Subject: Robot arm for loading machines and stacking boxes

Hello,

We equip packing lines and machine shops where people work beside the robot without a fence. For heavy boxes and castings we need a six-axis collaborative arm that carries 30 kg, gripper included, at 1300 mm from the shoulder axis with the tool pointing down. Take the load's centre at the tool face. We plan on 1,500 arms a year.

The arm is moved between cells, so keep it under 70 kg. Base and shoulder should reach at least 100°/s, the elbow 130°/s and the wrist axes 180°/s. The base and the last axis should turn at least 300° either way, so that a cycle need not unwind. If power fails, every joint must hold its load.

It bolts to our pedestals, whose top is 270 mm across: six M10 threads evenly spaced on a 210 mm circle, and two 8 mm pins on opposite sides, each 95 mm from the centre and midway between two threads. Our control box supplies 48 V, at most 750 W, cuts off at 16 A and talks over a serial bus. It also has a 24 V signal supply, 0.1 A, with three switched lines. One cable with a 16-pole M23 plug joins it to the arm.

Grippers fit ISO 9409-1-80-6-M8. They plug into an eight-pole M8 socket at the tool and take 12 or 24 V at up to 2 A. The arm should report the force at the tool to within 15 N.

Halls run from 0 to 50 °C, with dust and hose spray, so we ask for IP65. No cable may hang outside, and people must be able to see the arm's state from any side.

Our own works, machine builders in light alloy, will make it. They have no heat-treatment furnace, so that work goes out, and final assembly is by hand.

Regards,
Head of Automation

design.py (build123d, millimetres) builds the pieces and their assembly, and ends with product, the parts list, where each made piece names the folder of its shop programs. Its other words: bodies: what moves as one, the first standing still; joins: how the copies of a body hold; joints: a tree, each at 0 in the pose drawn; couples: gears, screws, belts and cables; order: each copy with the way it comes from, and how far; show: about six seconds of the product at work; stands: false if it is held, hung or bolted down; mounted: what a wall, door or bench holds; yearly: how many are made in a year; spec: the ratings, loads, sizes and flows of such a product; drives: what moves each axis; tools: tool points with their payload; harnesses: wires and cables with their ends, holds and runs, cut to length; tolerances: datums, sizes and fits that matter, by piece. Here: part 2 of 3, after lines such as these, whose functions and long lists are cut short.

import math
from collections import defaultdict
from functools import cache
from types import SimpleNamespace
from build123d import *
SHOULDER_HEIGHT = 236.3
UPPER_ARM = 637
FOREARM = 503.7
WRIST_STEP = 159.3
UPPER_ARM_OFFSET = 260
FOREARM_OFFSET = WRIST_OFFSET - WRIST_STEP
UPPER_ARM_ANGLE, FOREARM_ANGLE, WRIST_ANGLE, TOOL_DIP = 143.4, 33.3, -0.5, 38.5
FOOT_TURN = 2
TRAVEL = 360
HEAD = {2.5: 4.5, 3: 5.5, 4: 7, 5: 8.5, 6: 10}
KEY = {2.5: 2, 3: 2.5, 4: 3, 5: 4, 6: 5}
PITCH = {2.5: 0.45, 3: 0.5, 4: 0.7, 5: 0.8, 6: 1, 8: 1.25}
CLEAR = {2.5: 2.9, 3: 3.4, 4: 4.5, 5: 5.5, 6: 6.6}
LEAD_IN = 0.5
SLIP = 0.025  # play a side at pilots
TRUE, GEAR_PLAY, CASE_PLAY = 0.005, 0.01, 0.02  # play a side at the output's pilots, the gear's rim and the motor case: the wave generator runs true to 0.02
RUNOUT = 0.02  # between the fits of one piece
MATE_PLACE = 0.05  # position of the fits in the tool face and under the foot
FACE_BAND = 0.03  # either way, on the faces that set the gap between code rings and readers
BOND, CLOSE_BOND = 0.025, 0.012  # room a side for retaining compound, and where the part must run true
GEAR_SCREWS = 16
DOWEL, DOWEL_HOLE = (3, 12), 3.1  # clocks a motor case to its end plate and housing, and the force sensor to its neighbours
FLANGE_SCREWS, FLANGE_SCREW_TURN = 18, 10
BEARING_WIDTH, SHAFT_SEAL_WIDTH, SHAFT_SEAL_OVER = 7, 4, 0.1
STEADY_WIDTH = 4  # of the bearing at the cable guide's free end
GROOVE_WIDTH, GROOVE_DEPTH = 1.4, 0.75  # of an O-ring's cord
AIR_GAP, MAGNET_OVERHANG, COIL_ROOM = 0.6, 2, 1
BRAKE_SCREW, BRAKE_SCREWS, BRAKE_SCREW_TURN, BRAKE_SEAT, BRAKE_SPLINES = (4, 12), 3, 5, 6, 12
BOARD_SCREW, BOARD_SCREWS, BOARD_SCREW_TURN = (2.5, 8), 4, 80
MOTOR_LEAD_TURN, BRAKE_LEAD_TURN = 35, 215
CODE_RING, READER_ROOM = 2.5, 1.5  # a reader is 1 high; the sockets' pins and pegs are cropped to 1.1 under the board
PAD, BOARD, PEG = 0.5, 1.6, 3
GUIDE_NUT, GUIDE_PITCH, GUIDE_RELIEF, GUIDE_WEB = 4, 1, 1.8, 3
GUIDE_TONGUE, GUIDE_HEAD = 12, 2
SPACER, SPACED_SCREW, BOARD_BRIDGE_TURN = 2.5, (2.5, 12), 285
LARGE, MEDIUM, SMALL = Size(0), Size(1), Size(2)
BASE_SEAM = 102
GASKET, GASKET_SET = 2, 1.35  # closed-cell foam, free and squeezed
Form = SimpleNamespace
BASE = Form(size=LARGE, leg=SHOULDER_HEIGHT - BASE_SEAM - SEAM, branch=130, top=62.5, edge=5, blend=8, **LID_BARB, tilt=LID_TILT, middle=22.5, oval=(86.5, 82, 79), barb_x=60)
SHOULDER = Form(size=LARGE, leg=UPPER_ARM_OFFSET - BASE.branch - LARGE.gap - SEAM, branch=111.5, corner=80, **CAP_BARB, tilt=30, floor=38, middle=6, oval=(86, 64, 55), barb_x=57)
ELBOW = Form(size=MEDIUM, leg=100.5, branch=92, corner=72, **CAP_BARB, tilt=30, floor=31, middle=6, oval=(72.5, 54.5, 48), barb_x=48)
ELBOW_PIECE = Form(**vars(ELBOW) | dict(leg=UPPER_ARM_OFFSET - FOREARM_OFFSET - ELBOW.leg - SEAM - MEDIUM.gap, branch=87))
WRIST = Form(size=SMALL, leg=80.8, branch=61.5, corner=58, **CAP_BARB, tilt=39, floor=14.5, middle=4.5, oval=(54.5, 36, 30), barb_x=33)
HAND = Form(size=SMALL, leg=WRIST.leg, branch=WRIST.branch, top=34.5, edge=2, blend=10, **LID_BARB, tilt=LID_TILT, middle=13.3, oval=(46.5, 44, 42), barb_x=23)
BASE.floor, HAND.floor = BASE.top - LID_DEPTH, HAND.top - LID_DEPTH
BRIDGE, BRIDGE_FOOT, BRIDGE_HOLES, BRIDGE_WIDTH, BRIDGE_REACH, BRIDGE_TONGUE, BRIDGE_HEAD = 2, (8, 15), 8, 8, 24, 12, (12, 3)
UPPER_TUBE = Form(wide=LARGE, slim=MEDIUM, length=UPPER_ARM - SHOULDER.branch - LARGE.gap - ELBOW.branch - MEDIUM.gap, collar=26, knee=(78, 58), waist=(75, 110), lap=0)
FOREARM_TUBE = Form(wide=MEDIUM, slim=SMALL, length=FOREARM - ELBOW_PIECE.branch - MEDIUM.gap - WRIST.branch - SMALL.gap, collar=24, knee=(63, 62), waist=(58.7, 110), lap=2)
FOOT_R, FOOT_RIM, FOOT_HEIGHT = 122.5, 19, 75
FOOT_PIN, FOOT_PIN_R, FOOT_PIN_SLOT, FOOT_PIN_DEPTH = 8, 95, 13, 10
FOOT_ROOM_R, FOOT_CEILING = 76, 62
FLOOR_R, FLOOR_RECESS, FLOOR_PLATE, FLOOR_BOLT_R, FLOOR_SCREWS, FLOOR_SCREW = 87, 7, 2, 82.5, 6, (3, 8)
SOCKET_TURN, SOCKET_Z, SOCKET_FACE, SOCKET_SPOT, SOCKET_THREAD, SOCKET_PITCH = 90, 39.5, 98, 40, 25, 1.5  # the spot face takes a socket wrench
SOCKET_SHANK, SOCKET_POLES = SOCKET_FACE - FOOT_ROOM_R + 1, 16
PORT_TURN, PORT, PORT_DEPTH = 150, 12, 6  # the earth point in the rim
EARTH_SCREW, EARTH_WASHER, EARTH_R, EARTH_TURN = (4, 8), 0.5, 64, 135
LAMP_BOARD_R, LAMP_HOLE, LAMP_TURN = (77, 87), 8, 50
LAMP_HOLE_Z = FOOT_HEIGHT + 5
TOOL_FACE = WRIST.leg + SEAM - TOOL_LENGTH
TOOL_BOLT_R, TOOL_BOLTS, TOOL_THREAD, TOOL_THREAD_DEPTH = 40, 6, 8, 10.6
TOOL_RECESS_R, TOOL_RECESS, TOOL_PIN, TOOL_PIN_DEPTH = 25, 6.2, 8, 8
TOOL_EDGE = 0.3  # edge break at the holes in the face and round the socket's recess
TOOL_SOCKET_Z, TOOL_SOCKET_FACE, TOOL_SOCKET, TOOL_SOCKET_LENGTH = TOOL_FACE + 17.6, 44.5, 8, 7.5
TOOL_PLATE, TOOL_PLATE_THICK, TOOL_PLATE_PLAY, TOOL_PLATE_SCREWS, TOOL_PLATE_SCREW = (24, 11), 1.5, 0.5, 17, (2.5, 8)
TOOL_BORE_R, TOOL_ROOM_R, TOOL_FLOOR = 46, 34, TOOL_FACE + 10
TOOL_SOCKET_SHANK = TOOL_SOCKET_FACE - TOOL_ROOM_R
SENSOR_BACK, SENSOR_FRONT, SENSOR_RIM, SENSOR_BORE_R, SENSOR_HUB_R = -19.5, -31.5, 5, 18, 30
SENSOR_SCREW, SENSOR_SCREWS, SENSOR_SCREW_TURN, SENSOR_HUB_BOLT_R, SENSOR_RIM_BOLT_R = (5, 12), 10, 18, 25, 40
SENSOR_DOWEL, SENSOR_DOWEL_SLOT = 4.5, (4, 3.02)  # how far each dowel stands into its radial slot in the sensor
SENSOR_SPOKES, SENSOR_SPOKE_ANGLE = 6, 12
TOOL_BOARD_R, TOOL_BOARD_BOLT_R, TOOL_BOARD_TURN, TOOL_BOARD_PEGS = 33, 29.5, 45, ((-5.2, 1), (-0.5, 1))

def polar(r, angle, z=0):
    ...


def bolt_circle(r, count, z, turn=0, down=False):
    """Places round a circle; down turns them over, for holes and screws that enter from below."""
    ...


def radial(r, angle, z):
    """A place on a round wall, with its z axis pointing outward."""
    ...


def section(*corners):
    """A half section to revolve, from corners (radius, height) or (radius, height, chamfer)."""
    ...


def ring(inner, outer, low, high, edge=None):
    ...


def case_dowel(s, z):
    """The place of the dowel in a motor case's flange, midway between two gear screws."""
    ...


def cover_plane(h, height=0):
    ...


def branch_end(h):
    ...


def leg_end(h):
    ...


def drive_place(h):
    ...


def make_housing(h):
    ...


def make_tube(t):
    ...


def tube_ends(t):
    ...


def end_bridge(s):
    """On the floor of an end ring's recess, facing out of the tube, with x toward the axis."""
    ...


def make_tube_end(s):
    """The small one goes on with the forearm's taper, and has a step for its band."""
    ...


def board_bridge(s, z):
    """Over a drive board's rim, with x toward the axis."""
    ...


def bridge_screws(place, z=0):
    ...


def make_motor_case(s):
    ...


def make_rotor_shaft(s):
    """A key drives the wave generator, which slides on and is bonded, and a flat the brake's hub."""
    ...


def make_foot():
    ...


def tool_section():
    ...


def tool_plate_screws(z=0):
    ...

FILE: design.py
def make_tool_flange():
    with BuildPart() as flange:
        revolve(tool_section(), Axis.Z)
        with Locations(bolt_circle(TOOL_BOLT_R, TOOL_BOLTS, TOOL_FACE, 30, down=True)):
            CounterSinkHole(TOOL_THREAD / 2, TOOL_THREAD / 2 + TOOL_EDGE, TOOL_THREAD_DEPTH, 90)
        with Locations(bolt_circle(TOOL_BOLT_R, 1, TOOL_FACE, down=True)):
            CounterSinkHole(TOOL_PIN / 2, TOOL_PIN / 2 + TOOL_EDGE, TOOL_PIN_DEPTH, 90)
        with Locations(bolt_circle(SENSOR_RIM_BOLT_R, SENSOR_SCREWS, SENSOR_FRONT, SENSOR_SCREW_TURN)):
            Hole(SENSOR_SCREW[0] / 2, SENSOR_SCREW[1] - SENSOR_RIM + 1.5)
        with Locations(bolt_circle(TOOL_BOARD_BOLT_R, BOARD_SCREWS, TOOL_FLOOR, TOOL_BOARD_TURN)):
            Hole(BOARD_SCREW[0] / 2, BOARD_SCREW[1] - SPACER - 0.5)
        with Locations((SENSOR_RIM_BOLT_R, 0, SENSOR_FRONT)):
            Hole(DOWEL[0] / 2, DOWEL[1] - SENSOR_DOWEL)
        with BuildSketch(radial(TOOL_SOCKET_FACE, 0, TOOL_SOCKET_Z)):
            SlotOverall(*(size + 2 * TOOL_PLATE_PLAY for size in TOOL_PLATE), rotation=90)
        extrude(amount=TOOL_SOCKET_LENGTH, mode=Mode.SUBTRACT)
        with Locations(radial(TOOL_SOCKET_FACE, 0, TOOL_SOCKET_Z)):
            Hole(TOOL_SOCKET / 2 + 0.1, TOOL_SOCKET_SHANK + 1)
        with Locations(tool_plate_screws()):
            Hole(TOOL_PLATE_SCREW[0] / 2, TOOL_PLATE_SCREW[1] - 0.5)
    return flange.part


# ---------------------------------------------------------------- bought parts
@cache
def make_screw(d, length):
    with BuildPart() as screw:
        revolve(section((0, -length), (d / 2, -length), (d / 2, 0), (HEAD[d] / 2, 0), (HEAD[d] / 2, d), (0, d)), Axis.Z)
        with BuildSketch(Plane.XY.offset(d)):
            RegularPolygon(KEY[d] / 2, 6, major_radius=False)
        extrude(amount=-d / 2, mode=Mode.SUBTRACT)
    return screw.part


def make_pin(d, length):
    with BuildPart() as pin:
        revolve(section((0, 0), (d / 2, 0, 0.3), (d / 2, length, 0.3), (0, length)), Axis.Z)
    return pin.part


def make_key(s):
    with BuildPart() as key:
        with BuildSketch():
            SlotOverall(s.key_length, s.key)
        extrude(amount=s.key)
    return key.part


def make_plain_ring(inner, outer, low, high, edge=None):
    with BuildPart() as plain:
        revolve(ring(inner, outer, low, high, edge), Axis.Z)
    return plain.part


def make_bearing_inner_ring(bore, rim, width=BEARING_WIDTH):
    """The two rings meet at the pitch circle, without balls and seals"""
    return make_plain_ring(bore, (bore + rim) / 2 - 0.05, 0, width, 0.3)


def make_bearing_outer_ring(bore, rim, width=BEARING_WIDTH):
    return make_plain_ring((bore + rim) / 2, rim, 0, width, 0.3)


def o_ring_groove(s, bore, floor):
    middle, half = (bore + s.cord) / 2, GROOVE_WIDTH * s.cord / 2
    return ring(middle - half, middle + half, floor, floor + GROOVE_DEPTH * s.cord)


def make_o_ring(s, bore):
    with BuildPart() as o_ring:
        Torus((bore + s.cord) / 2, s.cord / 2)
    return o_ring.part


def raceway(s):
    half = s.roller / math.sqrt(2) + 0.1
    return section((s.race_r - half, s.race_z), (s.race_r, s.race_z - half), (s.race_r + half, s.race_z), (s.race_r, s.race_z + half))


def make_gear_outer_ring(s):
    with BuildPart() as outer:
        revolve(ring(s.race_r + 0.4, s.gear_r - GEAR_PLAY, s.face, s.brim_z, 0.3), Axis.Z)
        revolve(raceway(s), Axis.Z, mode=Mode.SUBTRACT)
        revolve(ring(s.race_r, s.race_r + 0.7 * s.roller, s.face, s.face + 0.7 * s.roller), Axis.Z, mode=Mode.SUBTRACT)
        with Locations(bolt_circle(s.gear_bolt_r, GEAR_SCREWS, s.face)):
            Hole(CLEAR[s.screw] / 2)
    return outer.part


def make_gear_seal(s):
    return make_plain_ring(s.race_r - 0.4 - s.roller / 10, s.race_r + 0.7 * s.roller, s.face + 0.2, s.face + 0.7 * s.roller)


def make_gear_rollers(s):
    count = 2 * int(math.pi * s.race_r / (1.5 * s.roller))
    with BuildPart() as rollers:
        revolve(ring(s.race_r - 0.25, s.race_r + 0.25, s.race_z - 1, s.race_z + 1), Axis.Z)
        with Locations([Rot(0, 0, k * 360 / count) * Pos(s.race_r, 0, s.race_z) * Rot(0, 45 - 90 * (k % 2), 0) for k in range(count)]):
            Cylinder(s.roller / 2, s.roller - 0.3)
    return rollers.part


def output_thread(s):
    return s.short_screw - s.face + s.floor + 1.5


def make_gear_output_ring(s):
    """Circular spline and inner race in one."""
    with BuildPart() as output:
        revolve(section((s.teeth_r + 1, s.face, LEAD_IN), (s.race_r - 0.4, s.face), (s.race_r - 0.4, s.brim_z - 0.5), (s.teeth_r + 2, s.brim_z - 0.5), (s.teeth_r + 2, s.teeth_z + s.teeth_width),
                        (s.teeth_r + 0.05, s.teeth_z + s.teeth_width), (s.teeth_r + 0.05, s.teeth_z), (s.teeth_r + 1, s.teeth_z)), Axis.Z)
        revolve(raceway(s), Axis.Z, mode=Mode.SUBTRACT)
        revolve(o_ring_groove(s, s.front_ring, s.face), Axis.Z, mode=Mode.SUBTRACT)
        with Locations(bolt_circle(s.bolt_r, FLANGE_SCREWS, s.face, FLANGE_SCREW_TURN, down=True)):
            Hole(s.screw / 2, output_thread(s))
    return output.part


def make_flexspline(s):
    """Drawn to its pitch circle, without teeth"""
    teeth_end = s.teeth_z + s.teeth_width
    with BuildPart() as hat:
        revolve(section((s.teeth_r - 1, s.teeth_z), (s.teeth_r, s.teeth_z), (s.teeth_r, teeth_end), (s.teeth_r - 0.5, teeth_end + 1), (s.teeth_r - 0.5, s.brim_z + 1), (s.race_r + 1, s.brim_z + 1),
                        (s.race_r + 1, s.brim_z), (s.gear_r - 0.2, s.brim_z), (s.gear_r - 0.2, s.plate_z), (s.race_r + 1, s.plate_z), (s.race_r + 1, s.brim_z + 1.5), (s.teeth_r - 1, s.brim_z + 1.5)), Axis.Z)
        revolve(o_ring_groove(s, s.back_ring, s.plate_z - GROOVE_DEPTH * s.cord), Axis.Z, mode=Mode.SUBTRACT)
        with Locations(bolt_circle(s.gear_bolt_r, GEAR_SCREWS, s.plate_z)):
            Hole(CLEAR[s.screw] / 2)
    return hat.part


def make_wave_generator(s):
    """The cam with its flexible ball bearing, drawn round"""
    with BuildPart() as cam:
        revolve(ring(s.cam_r, s.teeth_r - 1.05, s.teeth_z, s.teeth_z + s.teeth_width, 0.4), Axis.Z)
        for z in (s.teeth_z, s.teeth_z + s.teeth_width):
            revolve(ring(0.78 * s.teeth_r, 0.9 * s.teeth_r, z - 1.5, z + 1.5), Axis.Z, mode=Mode.SUBTRACT)
        with BuildSketch(radial(s.key_r, 0, s.key_z)):
            Rectangle(s.teeth_width, s.key)
        extrude(amount=s.key + 0.2, mode=Mode.SUBTRACT)
    return cam.part


def make_shaft_seal(land, seat):
    """Its open side, at z = 0, faces the grease."""
    lip, rim = land - SHAFT_SEAL_OVER, seat + SHAFT_SEAL_OVER
    with BuildPart() as seal:
        revolve(section((lip, 0.5), (land + 1, 0.5), (land + 1.6, SHAFT_SEAL_WIDTH - 1), (seat - 1, SHAFT_SEAL_WIDTH - 1), (seat - 1, 0),
                        (rim, 0, 0.4), (rim, SHAFT_SEAL_WIDTH, 0.4), (land + 0.8, SHAFT_SEAL_WIDTH), (lip, 1)), Axis.Z)
    return seal.part


def make_stator(s):
    with BuildPart() as stack:
        with BuildSketch(Plane.XY.offset(s.stack_z)):
            Circle(s.stator_r)
            Circle(s.air_r, mode=Mode.SUBTRACT)
            with PolarLocations(s.air_r, s.slots):
                Rectangle(2.4, 1.2, mode=Mode.SUBTRACT)
        extrude(amount=s.stack)
    return stack.part


def make_windings(s):
    with BuildPart() as windings:
        for low, tip in ((s.stack_z - s.coil, s.stack_z - s.coil), (s.stack_z + s.stack, s.stack_z + s.stack + s.coil)):
            revolve(ring(s.air_r + 1.3, s.stator_r - s.coil_rim, low, low + s.coil, 0.8), Axis.Z)
            with Locations((0, 0, tip)), PolarLocations((s.air_r + s.stator_r) / 2, s.slots, MOTOR_LEAD_TURN + 180 / s.slots):
                Box(s.stator_r - s.air_r, 1, s.coil, mode=Mode.SUBTRACT)
    return windings.part


def make_rotor(s):
    with BuildPart() as rotor:
        with BuildSketch(Plane.XY.offset(s.stack_z - MAGNET_OVERHANG)):
            Circle(s.air_r - AIR_GAP)
            Circle(s.rotor_r, mode=Mode.SUBTRACT)
            with PolarLocations(s.air_r, s.poles):
                Rectangle(s.air_r - s.rotor_r, 0.6, mode=Mode.SUBTRACT)
        extrude(amount=s.stack + 2 * MAGNET_OVERHANG)
    return rotor.part


def brake_disc_r(s):
    return s.brake_bolt_r - 4.5


def make_brake_body(s):
    """Friction plate, sprung armature and coil."""
    with BuildPart() as brake:
        revolve(section((s.bearing_r - 2, 0), (s.brake_r, 0, LEAD_IN), (s.brake_r, s.brake, LEAD_IN), (s.tail_r + 4.5, s.brake), (s.tail_r + 4.5, 4.1),
                        (brake_disc_r(s) + 0.5, 4.1), (brake_disc_r(s) + 0.5, 1.9), (s.bearing_r - 2, 1.9)), Axis.Z)
        with Locations(Rot(0, 0, BRAKE_LEAD_TURN) * Pos(s.brake_r + 2, 0, s.brake - 2)):
            Cylinder(2.8, 4)
        with Locations(bolt_circle(s.brake_bolt_r, BRAKE_SCREWS, s.brake, BRAKE_SCREW_TURN)):
            CounterBoreHole(CLEAR[BRAKE_SCREW[0]] / 2, HEAD[BRAKE_SCREW[0]] / 2 + 0.3, s.brake - BRAKE_SEAT)
    return brake.part


def brake_splines(s, play=0):
    with BuildSketch() as splines:
        Circle(s.tail_r + 2 + play)
        with PolarLocations(s.tail_r + 2, BRAKE_SPLINES):
            Rectangle(2 + 2 * play, 3 + 2 * play)
    return splines.sketch


def make_brake_hub(s):
    """It butts against the rear bearing's inner ring."""
    length = s.hub_end - s.brake_z
    with BuildPart() as hub:
        extrude(Pos(0, 0, 1) * brake_splines(s), length - 1)
        with BuildSketch():
            Circle(s.tail_r)
            split(bisect_by=Plane.YZ.offset(s.tail_r - s.flat), keep=Keep.BOTTOM)
        extrude(amount=length, mode=Mode.SUBTRACT)
        revolve(ring(s.tail_r, s.tail_r + 2, 0, 1), Axis.Z)
    return hub.part


def make_brake_disc(s):
    """It floats along the hub's splines, so that both its faces brake and neither rubs when released."""
    with BuildPart() as disc:
        with BuildSketch(Plane.XY.offset(2)):
            Circle(brake_disc_r(s))
            add(brake_splines(s, SLIP), mode=Mode.SUBTRACT)
        extrude(amount=2)
    return disc.part


def make_motor_encoder_ring(s):
    return make_plain_ring(s.motor_bore_r, s.motor_code_r, 0, CODE_RING, 0.25)


def make_output_encoder_ring(s):
    """Its collar butts against the inner ring of the guide's bearing."""
    with BuildPart() as code:
        revolve(section((s.steady_r, -0.5, 0.2), (s.steady_r + 1.2, -0.5), (s.steady_r + 1.2, 0), (s.output_code_r, 0, 0.25), (s.output_code_r, CODE_RING, 0.25), (s.steady_r, CODE_RING)), Axis.Z)
    return code.part


def make_guide_nut(s):
    with BuildPart() as nut:
        with BuildSketch():
            RegularPolygon(s.guide_thread / 2 + 3, 6, major_radius=False)
            Circle(s.guide_thread / 2, mode=Mode.SUBTRACT)
        extrude(amount=GUIDE_NUT)
    return nut.part


def make_force_sensor():
    """A hub on gauged spokes inside a rim."""
    with BuildPart() as sensor:
        revolve(section((SENSOR_BORE_R, SENSOR_FRONT + 1), (TOOL_ROOM_R, SENSOR_FRONT + 1), (TOOL_ROOM_R, SENSOR_FRONT), (TOOL_BORE_R - SLIP, SENSOR_FRONT, LEAD_IN),
                        (TOOL_BORE_R - SLIP, SENSOR_FRONT + SENSOR_RIM), (SENSOR_HUB_R, SENSOR_FRONT + SENSOR_RIM), (SENSOR_HUB_R, SENSOR_BACK), (SENSOR_BORE_R, SENSOR_BACK, LEAD_IN)), Axis.Z)
        for k in range(SENSOR_SPOKES):
            window = Rot(0, 0, SENSOR_SPOKE_ANGLE / 2 + k * 360 / SENSOR_SPOKES) * ring(SENSOR_HUB_R + 0.5, TOOL_ROOM_R + 1.5, SENSOR_FRONT, SENSOR_BACK)
            revolve(window, Axis.Z, 360 / SENSOR_SPOKES - SENSOR_SPOKE_ANGLE, mode=Mode.SUBTRACT)
        with Locations(bolt_circle(SENSOR_RIM_BOLT_R, SENSOR_SCREWS, SENSOR_BACK, SENSOR_SCREW_TURN)):
            Hole(CLEAR[SENSOR_SCREW[0]] / 2)
        with Locations(bolt_circle(SENSOR_HUB_BOLT_R, SENSOR_SCREWS, SENSOR_BACK, SENSOR_SCREW_TURN)):
            Hole(SENSOR_SCREW[0] / 2, SENSOR_SCREW[1] - SENSOR_RIM + 1.5)
        for r, z in ((SENSOR_HUB_BOLT_R, SENSOR_BACK), (SENSOR_RIM_BOLT_R, SENSOR_FRONT + SENSOR_RIM)):
            with BuildSketch(Pos(r, 0, z)):
                SlotOverall(*SENSOR_DOWEL_SLOT)
            extrude(amount=-SENSOR_RIM, mode=Mode.SUBTRACT)
    return sensor.part


def socket_body(d, shank, barrel, length, poles):
    """A round panel socket that goes in from outside, as far as z = 0."""
    with BuildPart() as socket:
        revolve(section((0, -shank), (d / 2, -shank), (d / 2, 0), (barrel / 2, 0), (barrel / 2, length, 0.3), (0.4 * barrel, length), (0.4 * barrel, length / 2), (0, length / 2)), Axis.Z)
        with Locations(bolt_circle(0.26 * barrel, poles, 0.65 * length)):
            Cylinder(min(0.5, 0.04 * barrel), 0.4 * length)
    return socket.part


def make_base_socket():
    """It screws in. Its collar holds an O-ring."""
    with BuildPart() as socket:
        add(socket_body(SOCKET_THREAD, SOCKET_SHANK, 23, 22, SOCKET_POLES))
        with BuildSketch():
            RegularPolygon(27 / 2, 6, major_radius=False)
        extrude(amount=7)
    return socket.part


def make_tool_socket():
    """Two screws hold its flange, which has an O-ring in its back."""
    with BuildPart() as socket:
        add(socket_body(TOOL_SOCKET, TOOL_SOCKET_SHANK, 8.2, TOOL_SOCKET_LENGTH, 8))
        with BuildSketch():
            SlotOverall(*TOOL_PLATE, rotation=90)
            with GridLocations(0, TOOL_PLATE_SCREWS, 1, 2):
                Circle(CLEAR[TOOL_PLATE_SCREW[0]] / 2, mode=Mode.SUBTRACT)
        extrude(amount=TOOL_PLATE_THICK)
    return socket.part


def make_earth_washer():
    """Its teeth bite through the anodising; drawn flat"""
    return make_plain_ring(EARTH_SCREW[0] / 2 + 0.15, EARTH_SCREW[0], 0, EARTH_WASHER)


def make_board_spacer():
    return make_plain_ring(BOARD_SCREW[0] / 2 + 0.1, 2.5, 0, SPACER)


def make_tool_board():
    with BuildPart() as board:
        with BuildSketch():
            Circle(TOOL_BOARD_R)
            with PolarLocations(TOOL_BOARD_BOLT_R, BOARD_SCREWS, TOOL_BOARD_TURN):
                Circle(BOARD_SCREW[0] / 2 + 0.1, mode=Mode.SUBTRACT)
            with Locations(*TOOL_BOARD_PEGS):
                Circle(PEG / 2, mode=Mode.SUBTRACT)
        extrude(amount=BOARD)
    return board.part


def heading(angle):
    return Vector(math.cos(math.radians(angle)), 0, math.sin(math.radians(angle)))


SIDE, UP = Vector(0, 1, 0), Vector(0, 0, 1)
UPPER_WAY, FORE_WAY, WRIST_WAY = heading(UPPER_ARM_ANGLE), heading(FOREARM_ANGLE), heading(WRIST_ANGLE)
TOOL_WAY = -SIDE * math.cos(math.radians(TOOL_DIP)) - heading(WRIST_ANGLE + 90) * math.sin(math.radians(TOOL_DIP))
AT_FOOT = Rot(0, 0, FOOT_TURN)
AT_BASE = Plane(UP * SHOULDER_HEIGHT, x_dir=SIDE, z_dir=UP).location
AT_SHOULDER = Plane(AT_BASE.position + SIDE * UPPER_ARM_OFFSET, x_dir=UPPER_WAY, z_dir=SIDE).location
AT_ELBOW = Plane(AT_SHOULDER.position + UPPER_WAY * UPPER_ARM, x_dir=-UPPER_WAY, z_dir=SIDE).location
AT_ELBOW_PIECE = Plane(AT_ELBOW.position + SIDE * (FOREARM_OFFSET - UPPER_ARM_OFFSET), x_dir=FORE_WAY, z_dir=-SIDE).location
AT_WRIST_1 = Plane(AT_ELBOW_PIECE.position + FORE_WAY * FOREARM, x_dir=-FORE_WAY, z_dir=-SIDE).location
AT_WRIST_2 = Plane(AT_WRIST_1.position + SIDE * WRIST_STEP, x_dir=-SIDE, z_dir=-WRIST_WAY).location
AT_WRIST_3 = Plane(AT_WRIST_2.position + WRIST_WAY * WRIST_STEP, x_dir=-WRIST_WAY, z_dir=-TOOL_WAY).location
AT_TOOL = AT_WRIST_3 * drive_place(HAND) * Rot(0, 0, 180)
DOWN, OVER = (0, 0, -1), Rot(180, 0, 0)

PIECES, PLACES, BODIES, JOINS = {}, defaultdict(list), defaultdict(list, foot=[]), []
JOINTS, COUPLES, DRIVES, AXES, TOLERANCES = [], [], [], {}, {}
GRAPHITE, BLUE, BRIGHT = "#626365", "#9cc8ee", "aluminium"
WROUGHT, CAST = "aluminium 6061-T6", "aluminium A356"  # all in temper T6; castings, forgings and spun shells get it at a heat treater's, before machining
FOAM = "foam"  # closed-cell EPDM with an adhesive back


def spot(place, *point):
    return [round(v, 4) for v in (place * Pos(*point)).position]


def way(place, direction=(0, 0, 1)):
    return [round(v, 6) for v in (place * Pos(direction)).position - place.position]


def fit(name, entry, body, places):
    """Enters copies of a piece on a body, and gives their names."""
    PIECES[name], first = entry, len(PLACES[name])
    PLACES[name] += places if isinstance(places, list) else [places]
    names = [f"{name}-{k + 1}" for k in range(first, len(PLACES[name]))]
    BODIES[body] += names
    return names if isinstance(places, list) else names[0]


def made(name, material, finish, body, places, **more):
    return fit(name, {"folder": name.lower().replace(" ", "_"), "material": material, "finish": finish, **more}, body, places)


def bought(name, sold_as, material, finish, grams, body, places, **more):
    return fit(name, {"bought": sold_as, "material": material, "finish": finish, "grams": grams, **more}, body, places)


def screws(d, length, body, at, places):
    return fit(f"Screw M{d}x{length} with thread lock", {"bought": f"ISO4762 M{d}x{length}"}, body, [at * place for place in places])


def threads(d, depth, places, pitch=None, male=False):
    return [{"male": male, "d": d, "pitch": pitch or PITCH[d], "from": spot(place, 0, 0, 0), "to": spot(place, 0, 0, -depth)} for place in places]


def close_fits(copy, seat, *rounds, faces=(), at=Pos()):
    """A turned piece's datum face and close faces as (radius, height), and its fits as (radius, height, band). The first fit is the second datum."""
    points = [spot(at, polar(r, 180 / GEAR_SCREWS, z)) for r, z, *_ in (seat, *rounds)]
    fits = [{"at": point, "size": band, "ra": 0.8} for point, (_, _, band) in zip(points[1:], rounds)]
    levels = [{"at": spot(at, polar(r, 180 / GEAR_SCREWS, z)), "place": FACE_BAND} for r, z in faces]
    TOLERANCES[copy.rpartition("-")[0]] = {"general": "ISO 2768-mK", "datums": points[:2], "features": [*fits[:1], *(other | {"position": RUNOUT} for other in fits[1:]), *levels]}


def standard_fits(copy, z, *rounds):
    """The fits that a piece offers to the user's spigots and pins at one height, as (x, y, diameter, band)."""
    TOLERANCES[copy.rpartition("-")[0]] = {"general": "ISO 2768-mK", "features": [{"at": spot(Pos(), x, y, z), "d": d, "size": band, "position": MATE_PLACE} for x, y, d, band in rounds]}


def put(names, at, direction=(0, 0, 1), travel=40):
    return {"put": names if isinstance(names, list) else [names], "from": way(at, direction), "travel": round(travel)}


def group(name, first, *steps):
    return {"group": name, "steps": [{"put": [first]}, *steps]}


def pressed_pin(d, length, host, body, place, direction):
    """A dowel, m6 in an H7 hole."""
    pin = fit(f"Dowel pin {d}x{length}", {"bought": f"ISO2338 {d}x{length}"}, body, place)
    JOINS.append([pin, host, "press"])
    return put(pin, place, direction)


def spacers(body, places):
    return bought("Board spacer", f"spacer sleeve 2.7 x 5 x {SPACER}", "aluminium", BRIGHT, 0.1, body, places)


def dowel(s, host, body, at):
    """It lets the teeth of a coupling mesh in one position only, and is shut in by the other half."""
    return pressed_pin(s.screw, s.pin, host, body, at * Pos(s.bolt_r, 0, s.floor + s.pin_depth - s.pin), DOWN)


def clamp(s, body, at, spigot, recess, band_name=None):
    """The steps that close a coupling: two clamp halves, two screws and the band."""
    sides = [at * Pos(0, 0, s.mate) * Rot(0, 0, turn) for turn in (0, 180)]
    halves = made(f"{s.name} clamp half", s.clamp_metal, "zinc steel" if "steel" in s.clamp_metal else BRIGHT, body, sides)
    bolts = [screws(s.screw, s.short_screw, body, side, [Pos(s.clamp_screw_r, s.clamp_seat, 0) * Rot(-90, 0, 0)]) for side in sides]
    band = made(band_name or f"{s.name} band", "rubber NBR", "black rubber", body, at)
    JOINS.extend([half, lip, "clamp"] for half in halves for lip in (spigot, recess))
    return [*(put(names, side, (0, 1, 0), s.r + 20) for names, side in zip(halves + bolts, sides * 2)), {"put": [band], "in_place": "opened"}]  # stretched over the joint


def tied(bridge, place, bundle, reach=BRIDGE_REACH, tongue=BRIDGE_TONGUE):
    """A cable tie under the head of a bridge's tongue."""
    return {"tie": bridge, "at": spot(place, reach + bundle / 2, 0, BRIDGE - tongue), "along": way(place)}


def tube(name, t, body, at):
    """A shell between its two end rings, each with a dowel and a tie bridge."""
    shell, rings, ties, welds, fittings = made(name, WROUGHT, BRIGHT, body, at), [], [], [], []
    for s, end in tube_ends(t):
        end_ring, place = made(f"{s.name} tube end", WROUGHT, BRIGHT, body, at * end), at * end * end_bridge(s)
        bridge = made("Tie bridge", "stainless steel 304", "steel", body, place)
        JOINS.append([end_ring, shell, "weld"])  # by laser, all round, and dressed flush
        rings.append(end_ring)
        ties.append(tied(bridge, place, LARGE.bundle))
        welds.append(put(end_ring, at * end, DOWN))
        fittings += [dowel(s, end_ring, body, at * end), put(bridge, place), put(screws(*BOARD_SCREW, body, Pos(), bridge_screws(place, BRIDGE)), place)]
    return Form(rings=rings, ties=ties, last=fittings[-1]["put"][0], group=group(name.lower(), shell, *welds, *fittings))


def cover(name, h, housing, body, at):
    colour = BLUE if hasattr(h, "corner") else GRAPHITE
    gasket = made(f"{name} gasket", FOAM, "black rubber", body, at * cover_plane(h))
    lid = made(name, "ASA", f"{colour} plastic", body, at * cover_plane(h, GASKET_SET + h.barb))
    JOINS.append([lid, housing, "snap"])
    return [put(gasket, at * cover_plane(h)), put(lid, at * cover_plane(h))]

def drive(joint, h, housing, at_housing, at_output, fixed, turning, carried=False):
    """One joint's drive in its housing, and the steps that build it. Carried: the output stands on the link before, and the housing turns."""
    s, at, fast = h.size, at_housing * drive_place(h), f"{joint} rotor"
    k, n, family = (LARGE, MEDIUM, SMALL).index(s), s.name, s.family
    gear = f"strain wave reducer, hat type {s.gear}, {s.reduction} to 1, high torque, with keyway, O-rings and crossed roller bearing"
    motor = f"frameless torque motor {2 * s.stator_r:g} x {s.stack}, bore {2 * s.rotor_r}, {s.motor_torque} N m at {s.motor_amps} A rms, {s.emf} V peak at 1000 rpm, for 48 V"
    brake = f"hollow spring-applied brake {s.brake_torque} N m, 48 V, {2 * s.brake_r:g} x {s.brake}, floating disc on a splined hub with a flat"
    bearing = f"sealed thin section ball bearing {2 * s.journal_r:g} x {2 * s.bearing_r:g} x {BEARING_WIDTH}"
    steady = f"shielded thin section ball bearing {2 * s.steady_r:g} x {2 * s.steady_seat_r:g} x {STEADY_WIDTH}, clearance C3"
    code = "axial magnetic nonius ring {:g}, absolute, {} pole pairs of {} mm, on a steel carrier, for an iC-MU reader"
    output_bolts = bolt_circle(s.bolt_r, FLANGE_SCREWS, s.face, FLANGE_SCREW_TURN, down=True)

    case = made(f"{n} motor case", WROUGHT, BRIGHT, fixed, at)
    stator = bought(f"{n} motor stator", motor, "laminated silicon steel", "steel", (930, 549, 161)[k], fixed, at)
    windings = bought(f"{n} motor windings", motor, "copper, potted", "copper", (590, 370, 110)[k], fixed, at)
    rotor = bought(f"{n} motor rotor", motor, "steel ring with neodymium magnets", "nickel", (650, 367, 112)[k], fast, at)
    shaft = made(f"{n} rotor shaft", "alloy steel 42CrMo4", "blackened steel", fast, at)
    key = bought(f"{family} key", f"parallel key DIN6885 A {s.key} x {s.key} x {s.key_length}, steel C45", "steel C45", "bright steel", (0.66, 0.66, 0.24)[k], fast, at * radial(s.key_r, 0, s.key_z))
    front, back = at * Pos(0, 0, s.bearing_z), at * Pos(0, 0, s.back_z)
    inner = bought(f"{family} bearing inner ring", bearing, "bearing steel", "ground steel", (15, 15, 10)[k], fast, [front, back])
    outer = [bought(f"{family} bearing outer ring", bearing, "bearing steel", "ground steel", (18, 18, 12)[k], body, place) for body, place in ((turning, front), (fixed, back))]
    coil = bought(f"{n} brake body", brake, "mild steel S235", "zinc steel", (640, 640, 115)[k], fixed, at * Pos(0, 0, s.brake_z))
    disc = bought(f"{n} brake disc", brake, "steel disc with linings", "blackened steel", (32, 32, 7)[k], fast, at * Pos(0, 0, s.brake_z))
    brake_hub = bought(f"{n} brake hub", brake, "steel C45", "blackened steel", (32, 32, 8)[k], fast, at * Pos(0, 0, s.brake_z))
    brake_screws = screws(*BRAKE_SCREW, fixed, at, bolt_circle(s.brake_bolt_r, BRAKE_SCREWS, s.brake_z + BRAKE_SEAT, BRAKE_SCREW_TURN))
    hub = made(f"{family} encoder hub", WROUGHT, BRIGHT, fast, at * Pos(0, 0, s.code_z))
    motor_code, output_code = (bought(f"{family} {word} encoder ring", code.format(2 * rim, round(math.pi * (track + 1.8) / pole), pole), "steel", "blackened steel", grams[k], body, at * Pos(0, 0, s.code_z))
                               for word, rim, track, pole, grams, body in (("motor", s.motor_code_r, s.motor_track, s.motor_pole, (30, 30, 16), fast),
                                                                           ("output", s.output_code_r, s.output_track, s.output_pole, (28, 28, 11), turning)))
    guide = made(f"{n} cable guide", WROUGHT, BRIGHT, turning, at_output)
    steadies = [bought(f"{family} guide bearing {word} ring", steady, "bearing steel", "ground steel", (4, 4, 2)[k], body, at * Pos(0, 0, s.steady_z)) for word, body in (("inner", turning), ("outer", fast))]
    pad = made(f"{family} thermal pad", "silicone", "grey rubber", fixed, [at * Pos(0, 0, s.board_z - PAD) * Rot(0, 0, turn) for turn in (0, 180)])  # filled, on glass cloth, which bears the screws
    board = made(f"{family} drive board", "FR4", "green", fixed, at * Pos(0, 0, s.board_z))
    board_screws = screws(*BOARD_SCREW, fixed, at, bolt_circle(s.board_bolt_r, BOARD_SCREWS, s.board_z + BOARD, BOARD_SCREW_TURN))
    perch = at * board_bridge(s, s.board_z + BOARD)
    over = perch * Pos(0, 0, SPACER + BRIDGE) * OVER
    bridge_spacers, bridge = spacers(fixed, bridge_screws(perch)), made(f"{family} board bridge", "stainless steel 304", "steel", fixed, over)
    long_screws = screws(*SPACED_SCREW, fixed, perch, bridge_screws(Pos(), SPACER + BRIDGE))
    plate = made(f"{n} gear end plate", WROUGHT, BRIGHT, fixed, at)
    lip_seal = bought(f"{family} shaft seal", f"radial shaft seal {2 * s.land_r:g} x {2 * s.shaft_seal_r:g} x {SHAFT_SEAL_WIDTH}, FKM", "rubber FKM", "black rubber", (6, 6, 4)[k], fixed, at * Pos(0, 0, s.seal_z))
    front_seal = bought(f"{family} front shaft seal", f"radial shaft seal {2 * s.journal_r:g} x {2 * s.front_seal_r:g} x {SHAFT_SEAL_WIDTH}, FKM", "rubber FKM", "black rubber", (3, 3, 2)[k], turning,
                        at * Pos(0, 0, s.front_z + SHAFT_SEAL_WIDTH) * OVER)
    o_rings = [bought(f"{n} reducer {word} O-ring", gear, "rubber NBR", "black rubber", grams[k], body, at * Pos(0, 0, z))
               for word, grams, body, z in (("front", (0.8, 0.6, 0.2), turning, s.face + (GROOVE_DEPTH - 0.5) * s.cord), ("back", (1, 0.8, 0.2), fixed, s.plate_z - (GROOVE_DEPTH - 0.5) * s.cord))]
    outer_ring = bought(f"{n} reducer outer ring", gear, "bearing steel", "ground steel", (2150, 1180, 290)[k], fixed, at)
    rollers = bought(f"{n} reducer crossed rollers", gear, "bearing steel", "chrome", (105, 49, 14)[k], fixed, at)  # they circle at half the output's speed
    gear_seal = bought(f"{n} reducer output seal", gear, "rubber NBR", "black rubber", (18, 9, 3)[k], fixed, at)
    flexspline = bought(f"{n} reducer flexspline", gear, "alloy steel", "grey steel", (330, 205, 58)[k], fixed, at)
    cam = bought(f"{n} reducer wave generator", gear, "bearing steel", "bright steel", (760, 340, 80)[k], fast, at)
    output = bought(f"{n} reducer output ring", gear, "alloy steel", "bright steel", (1550, 860, 220)[k], turning, at_output, threads=threads(s.screw, output_thread(s), output_bolts))
    gear_screws = screws(s.screw, s.long_screw, fixed, at, bolt_circle(s.gear_bolt_r, GEAR_SCREWS, s.face, down=True))
    flange = made(f"{n} output flange", "aluminium 7075-T6", BRIGHT, turning, at_output)
    seam_seal = made(f"{n} seam seal", "rubber NBR", "black rubber", turning, at_output)
    flange_screws = screws(s.screw, s.short_screw, turning, at_output, bolt_circle(s.bolt_r, FLANGE_SCREWS, s.floor, FLANGE_SCREW_TURN, down=True))
    nut = bought(f"{family} guide nut", f"thin panel nut M{s.guide_thread}x{GUIDE_PITCH} with thread lock", "stainless steel", "steel", (13, 13, 8)[k], turning, at_output * Pos(0, 0, s.tip - GUIDE_NUT),
                 threads=threads(s.guide_thread, GUIDE_NUT, [Pos(0, 0, GUIDE_NUT)], GUIDE_PITCH))

    close_fits(housing, (s.gear_bolt_r, s.seat_z), (s.gear_r, s.race_z, "H6"), at=drive_place(h))
    close_fits(case, (s.gear_bolt_r, s.seat_z), (s.gear_r - CASE_PLAY, s.case_z + 2, "h6"), (s.bearing_r + CLOSE_BOND, s.back_z + 2, "H6"),
               faces=[(s.gear_bolt_r, s.case_z), (s.bearing_r + 1, s.brake_z), (s.board_bolt_r, s.board_z - PAD)])
    close_fits(flange, (s.teeth_r + 2, s.face), (s.teeth_r + 1 - TRUE, s.face + 1, "h6"), (s.bearing_r + TRUE, s.face, "H6"), faces=[(s.guide_r + 2, s.guide_shoulder)])
    close_fits(hub, (s.motor_code_r - 2, 0), (s.tail_r, s.hub_end + 2 - s.code_z, "H7"), (s.steady_seat_r + TRUE, -2, "H6"), (s.motor_bore_r - CLOSE_BOND, 0.5, "h7"),
               faces=[((s.tail_r + s.steady_seat_r) / 2, s.tail_z - s.code_z)])
    close_fits(guide, (s.guide_r - 0.5, s.guide_shoulder), (s.steady_r - CLOSE_BOND, s.steady_z + 2, "js6"), faces=[(s.steady_r + 0.4, s.steady_z)])
    close_fits(plate, (s.gear_bolt_r, s.plate_z), faces=[(s.gear_bolt_r, s.case_z)])
    close_fits(shaft, (s.cam_r - 0.5, s.back_z), faces=[(s.bore_r + 0.7, s.tail_z)])
    JOINS.extend([a, b, "press"] for a, b in ((lip_seal, plate), (front_seal, flange), (inner[0], shaft), (inner[1], shaft)))
    JOINS.extend([a, b, "glue"] for a, b in ((stator, case), (outer[1], case), (rotor, shaft), (cam, shaft), (brake_hub, shaft), (hub, shaft), (motor_code, hub), (steadies[0], guide), (output_code, guide), (seam_seal, flange)))
    on, moves, axis = (turning, fixed, way(at)) if carried else (fixed, turning, way(at, DOWN))
    JOINTS.append({"name": joint, "type": "hinge", "on": on, "moves": moves, "at": spot(at, 0, 0, s.race_z), "axis": axis, "range": [-TRAVEL, TRAVEL]})  # no stops: the controller keeps the links apart
    JOINTS.append({"name": fast, "type": "hinge", "on": fixed, "moves": fast, "at": spot(at, 0, 0, s.stack_z), "axis": way(at, DOWN)})
    COUPLES.append({"follows": fast, "drive": joint, "ratio": s.ratio, "between": [cam, output], "unit": True})
    # With the full payload held level, wrist 1 carries 72 N m: more than its gear bears as a mean, and less than its motor holds.
    DRIVES.append({"joint": joint, "by": [stator, rotor], "rated": s.rated, "peak": s.peak, "speed": s.speed, "brake": True})
    ties = dict(back=tied(bridge, over, s.bundle, s.bridge_reach, s.bridge_tongue),
                front={"tie": guide, "at": spot(at_output, s.guide_bore_r - s.bundle / 2, 0, s.guide_front - GUIDE_TONGUE + 2), "along": way(at)})
    AXES[joint] = Form(size=s, at=at, board=board, windings=windings, brake=coil, flange=flange, nut=nut, board_screw=board_screws[0], ties=ties)

    depth = s.board_z + 20
    return [
        group(f"{joint} end plate", plate, put(lip_seal, at)),
        # Each bearing is pressed on by its inner ring while the shaft's other end is bare and stands on the anvil.
        group(f"{joint} shaft", shaft, put(rotor, at, travel=depth), put([inner[1], outer[1]], at), put(f"@{joint} end plate", at, DOWN, depth), put(key, at, (1, 0, 0), s.r),
              put([outer_ring, rollers, gear_seal, flexspline, cam, output, *o_rings], at, DOWN, depth), put([inner[0], outer[0]], at, DOWN)),
        group(f"{joint} hub", hub, put(motor_code, at)),
        group(f"{joint} guide", guide, put(steadies, at), put(output_code, at)),
        group(f"{joint} motor", case, pressed_pin(*DOWEL, case, fixed, at * case_dowel(s, s.dowel_z), DOWN), put([stator, windings], at, DOWN, depth), put(f"@{joint} shaft", at, DOWN, depth),
              put([coil, disc, brake_hub], at, travel=60), put(brake_screws, at), put(f"@{joint} hub", at), put(f"@{joint} guide", at, travel=depth + 20), put(pad, at), put(board, at), put(board_screws, at),
              put(bridge_spacers, at), put(bridge, at), put(long_screws, at)),
        group(f"{joint} flange", flange, put(seam_seal, at), put(front_seal, at), dowel(s, flange, turning, at_output)),
        group(f"{joint} joint", housing, put(f"@{joint} motor", at, DOWN, depth), put(gear_screws, at, DOWN, depth), put(f"@{joint} flange", at, DOWN), put(flange_screws, at, DOWN), put(nut, at, DOWN)),
    ]


# ---------------------------------------------------------------- the arm, from the floor up
foot = made("Foot", WROUGHT, BRIGHT, "foot", AT_FOOT)
base_housing = made("Base housing", CAST, f"{GRAPHITE} paint", "turret", AT_BASE)
shoulder_housing = made("Shoulder housing", CAST, f"{GRAPHITE} paint", "upper arm", AT_SHOULDER)
upper_tube = tube("Upper tube", UPPER_TUBE, "upper arm", AT_SHOULDER * branch_end(SHOULDER))
elbow_housing = made("Elbow housing", CAST, f"{GRAPHITE} paint", "upper arm", AT_ELBOW)
elbow_piece = made("Forearm elbow", CAST, f"{GRAPHITE} paint", "forearm", AT_ELBOW_PIECE)
forearm_tube = tube("Forearm tube", FOREARM_TUBE, "forearm", AT_ELBOW_PIECE * branch_end(ELBOW_PIECE))
wrist_1_housing = made("Wrist housing", CAST, f"{GRAPHITE} paint", "forearm", AT_WRIST_1)
wrist_2_housing = made("Wrist housing", CAST, f"{GRAPHITE} paint", "inner wrist", AT_WRIST_2)
wrist_3_housing = made("End wrist housing", CAST, f"{GRAPHITE} paint", "outer wrist", AT_WRIST_3)

SEAM_FOOT = AT_FOOT * Pos(0, 0, BASE_SEAM)
SEAM_BASE, SEAM_SHOULDER, SEAM_ELBOW = AT_BASE * branch_end(BASE), AT_SHOULDER * branch_end(SHOULDER), AT_ELBOW * branch_end(ELBOW)
SEAM_ELBOW_AXIS, SEAM_FOREARM = AT_ELBOW_PIECE * leg_end(ELBOW_PIECE), AT_ELBOW_PIECE * branch_end(ELBOW_PIECE)
SEAM_WRIST_1, SEAM_WRIST_2, SEAM_WRIST_3 = (at * branch_end(WRIST) for at in (AT_WRIST_1, AT_WRIST_2, AT_WRIST_3))

ORDER = [
    *drive("base", BASE, base_housing, AT_BASE, SEAM_FOOT, "turret", "foot", carried=True),
    *drive("shoulder", SHOULDER, shoulder_housing, AT_SHOULDER, SEAM_BASE, "upper arm", "turret", carried=True),
    *drive("elbow", ELBOW, elbow_housing, AT_ELBOW, SEAM_ELBOW_AXIS, "upper arm", "forearm"),
    *drive("wrist 1", WRIST, wrist_1_housing, AT_WRIST_1, SEAM_WRIST_2, "forearm", "inner wrist"),
    *drive("wrist 2", WRIST, wrist_2_housing, AT_WRIST_2, SEAM_WRIST_3, "inner wrist", "outer wrist"),
    *drive("wrist 3", HAND, wrist_3_housing, AT_WRIST_3, AT_TOOL, "outer wrist", "tool"),
]

AT_SOCKET = AT_FOOT * radial(SOCKET_FACE, SOCKET_TURN, SOCKET_Z)
AT_PORT = AT_FOOT * radial(FOOT_R - PORT_DEPTH, PORT_TURN, FOOT_RIM / 2)
AT_EARTH = AT_FOOT * Pos(polar(EARTH_R, EARTH_TURN, FOOT_CEILING)) * OVER
FLOOR_Z = FLOOR_RECESS - FLOOR_PLATE
base_socket = bought("Base socket", f"M23 panel socket, {SOCKET_POLES} contacts of 8 A, with O-ring, IP67", "brass", "nickel", 70, "foot", AT_SOCKET,
                     threads=threads(SOCKET_THREAD, SOCKET_SHANK, [Pos()], SOCKET_PITCH, male=True))
port_washer, earth_washer = bought("Earth washer", f"serrated lock washer DIN 6798 A M{EARTH_SCREW[0]}", "stainless steel", "steel", 0.15, "foot", [AT_PORT, AT_EARTH])
port_screw, earth_screw = fit("Earth screw", {"bought": "ISO4762 M%dx%d" % EARTH_SCREW}, "foot", [at * Pos(0, 0, EARTH_WASHER) for at in (AT_PORT, AT_EARTH)])
lamp_board = made("Lamp board", "FR4", "white", "foot", AT_FOOT * Pos(0, 0, FOOT_HEIGHT) * Rot(0, 0, LAMP_TURN))
light_ring = made("Light ring", "PC", "#a8dcfa plastic", "foot", AT_FOOT * Pos(0, 0, FOOT_HEIGHT))  # opal, with the colour of its light
floor_gasket = made("Floor gasket", FOAM, "black rubber", "foot", AT_FOOT * Pos(0, 0, FLOOR_RECESS + GASKET_SET - GASKET))
floor_plate = made("Floor plate", "aluminium 5052-H32", BRIGHT, "foot", AT_FOOT * Pos(0, 0, FLOOR_Z))
floor_screws = screws(*FLOOR_SCREW, "foot", AT_FOOT, bolt_circle(FLOOR_BOLT_R, FLOOR_SCREWS, FLOOR_Z, down=True))
JOINS += [[lamp_board, foot, "glue"], [light_ring, foot, "glue"]]
standard_fits(foot, FOOT_PIN_DEPTH / 2, (0, FOOT_PIN_R, FOOT_PIN, "H7"), (0, (FOOT_PIN_SLOT - FOOT_PIN) / 2 - FOOT_PIN_R, FOOT_PIN, "H9"))

AT_TOOL_SOCKET = AT_TOOL * radial(TOOL_SOCKET_FACE, 0, TOOL_SOCKET_Z)
tool_flange = made("Tool flange", WROUGHT, BRIGHT, "tool", AT_TOOL, threads=threads(TOOL_THREAD, TOOL_THREAD_DEPTH, bolt_circle(TOOL_BOLT_R, TOOL_BOLTS, TOOL_FACE, 30, down=True)))
standard_fits(tool_flange, TOOL_FACE + TOOL_RECESS / 2, (0, 0, 2 * TOOL_RECESS_R, "H7"), (0, 0, 2 * SMALL.r, "h8"), (TOOL_BOLT_R, 0, TOOL_PIN, "H7"))  # ISO 9409-1
tool_socket = bought("Tool socket", "circular connector M8 A, 8 pins, panel, front mount, two-hole flange with O-ring, 30 V, 1.5 A a pin", "brass", "nickel", 8, "tool", AT_TOOL_SOCKET)
tool_socket_screws = screws(*TOOL_PLATE_SCREW, "tool", AT_TOOL, tool_plate_screws(TOOL_PLATE_THICK))
tool_spacers = spacers("tool", [AT_TOOL * place for place in bolt_circle(TOOL_BOARD_BOLT_R, BOARD_SCREWS, TOOL_FLOOR, TOOL_BOARD_TURN)])
tool_board = made("Tool board", "FR4", "green", "tool", AT_TOOL * Pos(0, 0, TOOL_FLOOR + SPACER))
tool_board_screws = screws(*BOARD_SCREW, "tool", AT_TOOL, bolt_circle(TOOL_BOARD_BOLT_R, BOARD_SCREWS, TOOL_FLOOR + SPACER + BOARD, TOOL_BOARD_TURN))
sensor = bought("Force sensor", "hollow six-axis force and torque sensor, 500 N, 110 N m, 3.3 V, serial output", "stainless steel", "steel", 280, "tool", AT_TOOL,
                threads=threads(SENSOR_SCREW[0], SENSOR_SCREW[1] - SENSOR_RIM + 1.5, bolt_circle(SENSOR_HUB_BOLT_R, SENSOR_SCREWS, SENSOR_BACK, SENSOR_SCREW_TURN)))
rim_screws = screws(*SENSOR_SCREW, "tool", AT_TOOL, bolt_circle(SENSOR_RIM_BOLT_R, SENSOR_SCREWS, SENSOR_FRONT + SENSOR_RIM, SENSOR_SCREW_TURN))
sensor_mount = made("Sensor mount", "aluminium 7075-T6", BRIGHT, "tool", AT_TOOL)
hub_screws = screws(*SENSOR_SCREW, "tool", AT_TOOL, bolt_circle(SENSOR_HUB_BOLT_R, SENSOR_SCREWS, SENSOR_BACK + SENSOR_RIM, SENSOR_SCREW_TURN))

ORDER += [
    upper_tube.group, forearm_tube.group,
    group("sensor mount", sensor_mount, pressed_pin(*DOWEL, sensor_mount, "tool", AT_TOOL * Pos(SENSOR_HUB_BOLT_R, 0, SENSOR_BACK - SENSOR_DOWEL), DOWN)),
    group("tool end", tool_flange, pressed_pin(*DOWEL, tool_flange, "tool", AT_TOOL * Pos(SENSOR_RIM_BOLT_R, 0, SENSOR_FRONT + SENSOR_DOWEL - DOWEL[1]), UP),
          put(tool_spacers, AT_TOOL, travel=60), put(tool_board, AT_TOOL, travel=60), put(tool_board_screws, AT_TOOL, travel=60), put(tool_socket, AT_TOOL_SOCKET), put(tool_socket_screws, AT_TOOL_SOCKET),
          put(sensor, AT_TOOL), put(rim_screws, AT_TOOL), put("@sensor mount", AT_TOOL), put(hub_screws, AT_TOOL)),
    group("lamp", lamp_board),  # its leads are plugged in on the bench
    {"put": [foot]}, put(base_socket, AT_SOCKET), put(port_washer, AT_PORT), put(port_screw, AT_PORT), put(earth_washer, AT_EARTH, travel=80), put(earth_screw, AT_EARTH, travel=80),
    put("@lamp", AT_FOOT), put(light_ring, AT_FOOT),
    put("@base joint", SEAM_FOOT), *clamp(LARGE, "foot", SEAM_FOOT, foot, AXES["base"].flange),
    put("@shoulder joint", SEAM_BASE), *clamp(LARGE, "turret", SEAM_BASE, base_housing, AXES["shoulder"].flange),
    put("@upper tube", SEAM_SHOULDER), *clamp(LARGE, "upper arm", SEAM_SHOULDER, shoulder_housing, upper_tube.rings[0]),
    put("@elbow joint", SEAM_ELBOW, DOWN), *clamp(MEDIUM, "upper arm", SEAM_ELBOW, elbow_housing, upper_tube.rings[1]),
    put(elbow_piece, SEAM_ELBOW_AXIS, DOWN), *clamp(MEDIUM, "forearm", SEAM_ELBOW_AXIS, elbow_piece, AXES["elbow"].flange),
    put("@forearm tube", SEAM_FOREARM), *clamp(MEDIUM, "forearm", SEAM_FOREARM, elbow_piece, forearm_tube.rings[0]),
    put("@wrist 1 joint", SEAM_WRIST_1, DOWN), *clamp(SMALL, "forearm", SEAM_WRIST_1, wrist_1_housing, forearm_tube.rings[1], "Forearm band"),
    put("@wrist 2 joint", SEAM_WRIST_2, DOWN), *clamp(SMALL, "inner wrist", SEAM_WRIST_2, wrist_2_housing, AXES["wrist 1"].flange),
    put("@wrist 3 joint", SEAM_WRIST_3, DOWN), *clamp(SMALL, "outer wrist", SEAM_WRIST_3, wrist_3_housing, AXES["wrist 2"].flange),
    put("@tool end", AT_TOOL, DOWN), *clamp(SMALL, "tool", AT_TOOL, sensor_mount, AXES["wrist 3"].flange, "Tool band"),
    put(floor_gasket, AT_FOOT, DOWN), put(floor_plate, AT_FOOT, DOWN), put(floor_screws, AT_FOOT, DOWN),
    *cover("Base lid", BASE, base_housing, "turret", AT_BASE),
    *cover("Shoulder cap", SHOULDER, shoulder_housing, "upper arm", AT_SHOULDER),
    *cover("Elbow cap", ELBOW, elbow_housing, "upper arm", AT_ELBOW),
    *cover("Elbow cap", ELBOW_PIECE, elbow_piece, "forearm", AT_ELBOW_PIECE),
    *cover("Wrist cap", WRIST, wrist_1_housing, "forearm", AT_WRIST_1),
    *cover("Wrist cap", WRIST, wrist_2_housing, "inner wrist", AT_WRIST_2),
    *cover("Wrist lid", HAND, wrist_3_housing, "outer wrist", AT_WRIST_3),
]

# ---------------------------------------------------------------- wiring
# Rails: 48 V, 16 A from the control box through the base socket, from board to board through the hollow shafts.
#        Each pole has three wires and three contacts all the way, which bear the 16 A at which the box cuts off.
#        The box plans each move within its 750 W, so top speed and full torque don't come together; its chopper takes the braking energy.
#        Fuses guard only what branches off: 10 A for each wrist's bridge, 0.5 A for each brake, 2 A for the tool board.
#        5 V from a converter on each drive board, and from it a 3.3 V rail for each of its two processors; 3.3 V on the tool board.
#        12 or 24 V for the tool socket from a converter on the tool board, off until it is asked for: 1 A on pins 5 and 8,
#        or 2 A with pins 3 and 4 switched beside them. The board measures the current, and switches off above that.
#        24 V, 0.1 A for the light ring from the control box, which switches its three colours.
# Each motor: J3 of its drive board, fed by that board's bridge (33, 20 and 6.3 A at rated torque); two leads a phase in the arm.
# Each brake: two leads to J4, released by two switches in series, one for each processor, and applied by its springs without power.
# Encoders: nonius readers on the board's underside, one over the motor's ring and two, opposite each other, over the output's.
# Force sensor: four leads to J3 of the tool board. Tool socket: eight leads to J2.
# Data: one twisted RS-485 pair along the whole bus, closed by 120 ohms on the tool board.
# Joints: the wires lie loose in the cable guide and take the twist between two ties, on the board's bridge and on the guide's tongue.
# Earth: the cable's earth core is screwed to the foot. A screw of the tool board ties the tool flange to 0 V.
#        The links between have no earth wire, as nothing in the arm carries more than the 48 V bus.
# Stop: at the pendant's button the control box halts the arm and cuts the 48 V. When its telegrams stop, or the bus leaves 42 to 55 V,
#       each processor drops the brake by itself, and the bridge shorts the windings until the brake holds.
BUS = ["+48V", "+48V", "+48V", "BUS_A", "GND", "GND", "GND", "BUS_B"]
BUS_AMPS, TOOL_AMPS = 16, 1.3
LAMP_NETS = ["+24V", "RED", "GREEN", "BLUE"]
LAMP_PIN = SOCKET_POLES - len(LAMP_NETS) + 1  # the light ring takes the base socket's last contacts, bus and earth its first
TOOL_NETS = ["AI2", "AI3", "DO0", "DO1", "+24V", "DI0", "DI1", "GND"]
SENSOR_NETS = ["+3V3", "SENSOR_TX", "SENSOR_RX", "GND"]
COLOURS = {"+48V": "red", "GND": "black", "BUS_A": "white", "BUS_B": "blue"}
FINE_COLOURS = ["white", "brown", "green", "yellow", "grey", "pink", "blue", "red"]
HARNESSES = []


def plug(joint, ref, **more):
    rating = {"amps": 7} if AXES[joint].size is SMALL and ref != "J4" else {}  # Micro-Fit contacts for AWG20 and AWG18
    return {"board": AXES[joint].board, "ref": ref, "keyed": "latch and label", **rating, **more}


def bus_wires(size, amps=BUS_AMPS):
    power, data = (f"{size} PTFE flex", round(amps / BUS.count("GND"), 1)), ("twisted pair AWG26 PTFE flex", 0.05)
    return [[net, f"a.{k}", f"b.{k}", f"{wire} {COLOURS[net]}", load] for k, net in enumerate(BUS, 1) for wire, load in [data if "BUS" in net else power]]


def fine_wires(nets, amps, size="AWG28", first=1):
    return [[net, f"a.{k + first}", f"b.{k + 1}", f"{size} PTFE {FINE_COLOURS[k]}", amps if net.startswith(("+24V", "GND")) else amps / 2] for k, net in enumerate(nets)]


def lead(unit, at, r, angle, z, pitch, out=(0, 0, 1)):
    return {"on": unit, "by": "lead", "at": spot(at, polar(r, angle, z)), "out": way(at, out), "row": way(at, polar(1, angle + 90)), "pitch": pitch}


def solder_cups(socket, at, depth, r, count, first=1):
    return {"on": socket, "by": "solder", "at": spot(at, 0, 0, -depth), "out": way(at, DOWN), "pins": {str(k + first): spot(at, polar(r, k * 360 / count, -depth)) for k in range(count)}}


def harness(name, after, a, b, length, points, wires, cover=None, **holds):
    run = {"via": ["a", length, *points, "b"]} | ({"cover": cover} if cover else {})
    HARNESSES.append({"name": name, "after": after, "ends": {"a": a, "b": b}, "holds": holds, "runs": [run], "wires": wires})


def link(name, joint, b, *onward, **holds):
    """The bus through a joint, fitted and tied on the bench: from its board over both ties to the next board."""
    unit = AXES[joint]
    runs = [["a", unit.size.loop, "back", unit.size.twist, "front"], {"via": ["front", *onward, "b"]} | ({"cover": "braid"} if holds else {})]
    HARNESSES.append({"name": name, "after": unit.nut, "ends": {"a": plug(joint, "J1", fitted_in_place=True), "b": b}, "holds": unit.ties | holds, "runs": runs, "wires": bus_wires(unit.size.bus_wire)})


for joint, unit in AXES.items():
    s, k = unit.size, (LARGE, MEDIUM, SMALL).index(unit.size)
    gauge, pitch = ("AWG18", 1.8) if s is SMALL else ("AWG14", 2.5)
    phases = [(phase, pin, colour) for phase, pins, colour in zip("UVW", s.phase_pins, ("brown", "black", "grey")) for pin in pins]
    exits = {str(pin): spot(unit.at * Rot(0, 0, MOTOR_LEAD_TURN), s.lead_r + pitch * ((len(pins) - 1) / 2 - pins.index(pin)), pitch * (1 - n), s.back_z - 1) for n, pins in enumerate(s.phase_pins) for pin in pins}
    harness(f"{joint.capitalize()} motor leads", unit.board_screw, lead(unit.windings, unit.at, s.lead_r, MOTOR_LEAD_TURN, s.back_z - 1, pitch) | {"pins": exits}, plug(joint, "J3", fitted_in_place=True), (70, 70, 39)[k],
            [spot(unit.at, polar(s.notch_r + s.notch / 3, MOTOR_LEAD_TURN, s.board_z))], [[f"PHASE_{phase}", f"a.{pin}", f"b.{pin}", f"{gauge} PTFE {colour}", round(3 * s.amps / len(phases), 1)] for phase, pin, colour in phases])
    harness(f"{joint.capitalize()} brake leads", unit.board_screw, lead(unit.brake, unit.at, s.brake_r + 3, BRAKE_LEAD_TURN, s.brake_z + s.brake, 1.2), plug(joint, "J4"), (44, 44, 34)[k], [],
            [[net, f"a.{n}", f"b.{n}", "AWG26 PTFE yellow", 0.25] for n, net in ((1, "BRAKE_HIGH"), (2, "BRAKE"))])

HARNESSES.append({
    "name": "Base set", "after": "@base joint",
    "ends": {"a": solder_cups(base_socket, AT_SOCKET, SOCKET_SHANK, 9, len(BUS) + 1), "b": plug("base", "J1", fitted_in_place=True),
             "earth": {"on": earth_screw, "by": f"ring M{EARTH_SCREW[0]}", "at": spot(AT_EARTH, 0, 0, EARTH_WASHER), "out": way(AT_FOOT, polar(-1, EARTH_TURN)), "row": list(DOWN)}},
    "holds": {"fork": {"at": spot(AT_FOOT, polar(42, SOCKET_TURN, SOCKET_Z)), "along": way(AT_SOCKET, DOWN)}, **AXES["base"].ties},
    "runs": [["a", 33, "fork"], ["fork", 65, "front", LARGE.twist, "back", LARGE.loop, "b"], ["fork", 55, "earth"]],
    "wires": [*bus_wires(LARGE.bus_wire), ["PE", f"a.{len(BUS) + 1}", "earth.1", "1 mm2 silicone green-yellow"]]})
harness("Lamp leads", lamp_board, solder_cups(base_socket, AT_SOCKET, SOCKET_SHANK, 2, len(LAMP_NETS), LAMP_PIN) | {"after": "@lamp"}, {"board": lamp_board, "ref": "J1"}, 115,
        [spot(AT_FOOT, polar(LARGE.way_r - 6, LAMP_TURN, LAMP_HOLE_Z))], fine_wires(LAMP_NETS, 0.1, first=LAMP_PIN), "twisted")
link("Shoulder link", "shoulder", plug("base", "J2", after="@shoulder joint"), 70)
harness("Upper arm link", upper_tube.last, plug("shoulder", "J2", after="@upper tube"), plug("elbow", "J2", after="@elbow joint"), 85, ["low", 395, "high", 70], bus_wires(LARGE.bus_wire), "braid",
        low=upper_tube.ties[0], high=upper_tube.ties[1])
link("Forearm link", "elbow", plug("wrist 1", "J2", after="@wrist 1 joint"), 175, "low", 320, "high", 85,
     low=forearm_tube.ties[0] | {"after": "@forearm tube"}, high=forearm_tube.ties[1] | {"after": "@forearm tube"})
link("Inner wrist link", "wrist 1", plug("wrist 2", "J2", after="@wrist 2 joint"), 44)
link("Outer wrist link", "wrist 2", plug("wrist 3", "J2", after="@wrist 3 joint"), 44)
# The tool link is threaded and tied while the tool end hangs on its service loop, which then coils under the force sensor.
harness("Tool link", tool_socket, plug("wrist 3", "J1", after="@tool end", fitted_in_place=True), {"board": tool_board, "ref": "J1"}, SMALL.loop, ["back", SMALL.twist, "front", 90],
        bus_wires(SMALL.bus_wire, TOOL_AMPS), **{name: tie | {"after": "@wrist 3 joint"} for name, tie in AXES["wrist 3"].ties.items()})
harness("Tool socket leads", tool_socket_screws[0], solder_cups(tool_socket, AT_TOOL_SOCKET, TOOL_SOCKET_SHANK, 2, len(TOOL_NETS)), {"board": tool_board, "ref": "J2"}, 18, [], fine_wires(TOOL_NETS, 1.5, "AWG26"))
harness("Sensor leads", sensor, lead(sensor, AT_TOOL, SENSOR_BORE_R + 4, 120, SENSOR_FRONT + 1, 1, DOWN), {"board": tool_board, "ref": "J3"}, 40, [], fine_wires(SENSOR_NETS, 0.1))


def copies(name, piece):
    return [place * piece for place in PLACES[name]]


if __name__ == "__main__":
    assembly = Compound(children=[
        *copies("Foot", make_foot()),  # Foot
        *copies("Base housing", make_housing(BASE)),  # Base housing
        *copies("Shoulder housing", make_housing(SHOULDER)),  # Shoulder housing
        *copies("Upper tube", make_tube(UPPER_TUBE)),  # Upper tube
        *copies("Elbow housing", make_housing(ELBOW)),  # Elbow housing
        *copies("Forearm elbow", make_housing(ELBOW_PIECE)),  # Forearm elbow
        *copies("Forearm tube", make_tube(FOREARM_TUBE)),  # Forearm tube
        *copies("Large tube end", make_tube_end(LARGE)),  # Large tube end
        *copies("Medium tube end", make_tube_end(MEDIUM)),  # Medium tube end
        *copies("Small tube end", make_tube_end(SMALL)),  # Small tube end
        *copies("Wrist housing", make_housing(WRIST)),  # Wrist housing
        *copies("End wrist housing", make_housing(HAND)),  # End wrist housing
        *copies("Large motor case", make_motor_case(LARGE)),  # Large motor case
        *copies("Large motor stator", make_stator(LARGE)),  # Large motor stator
        *copies("Large motor windings", make_windings(LARGE)),  # Large motor windings
        *copies("Large motor rotor", make_rotor(LARGE)),  # Large motor rotor
        *copies("Large rotor shaft", make_rotor_shaft(LARGE)),  # Large rotor shaft
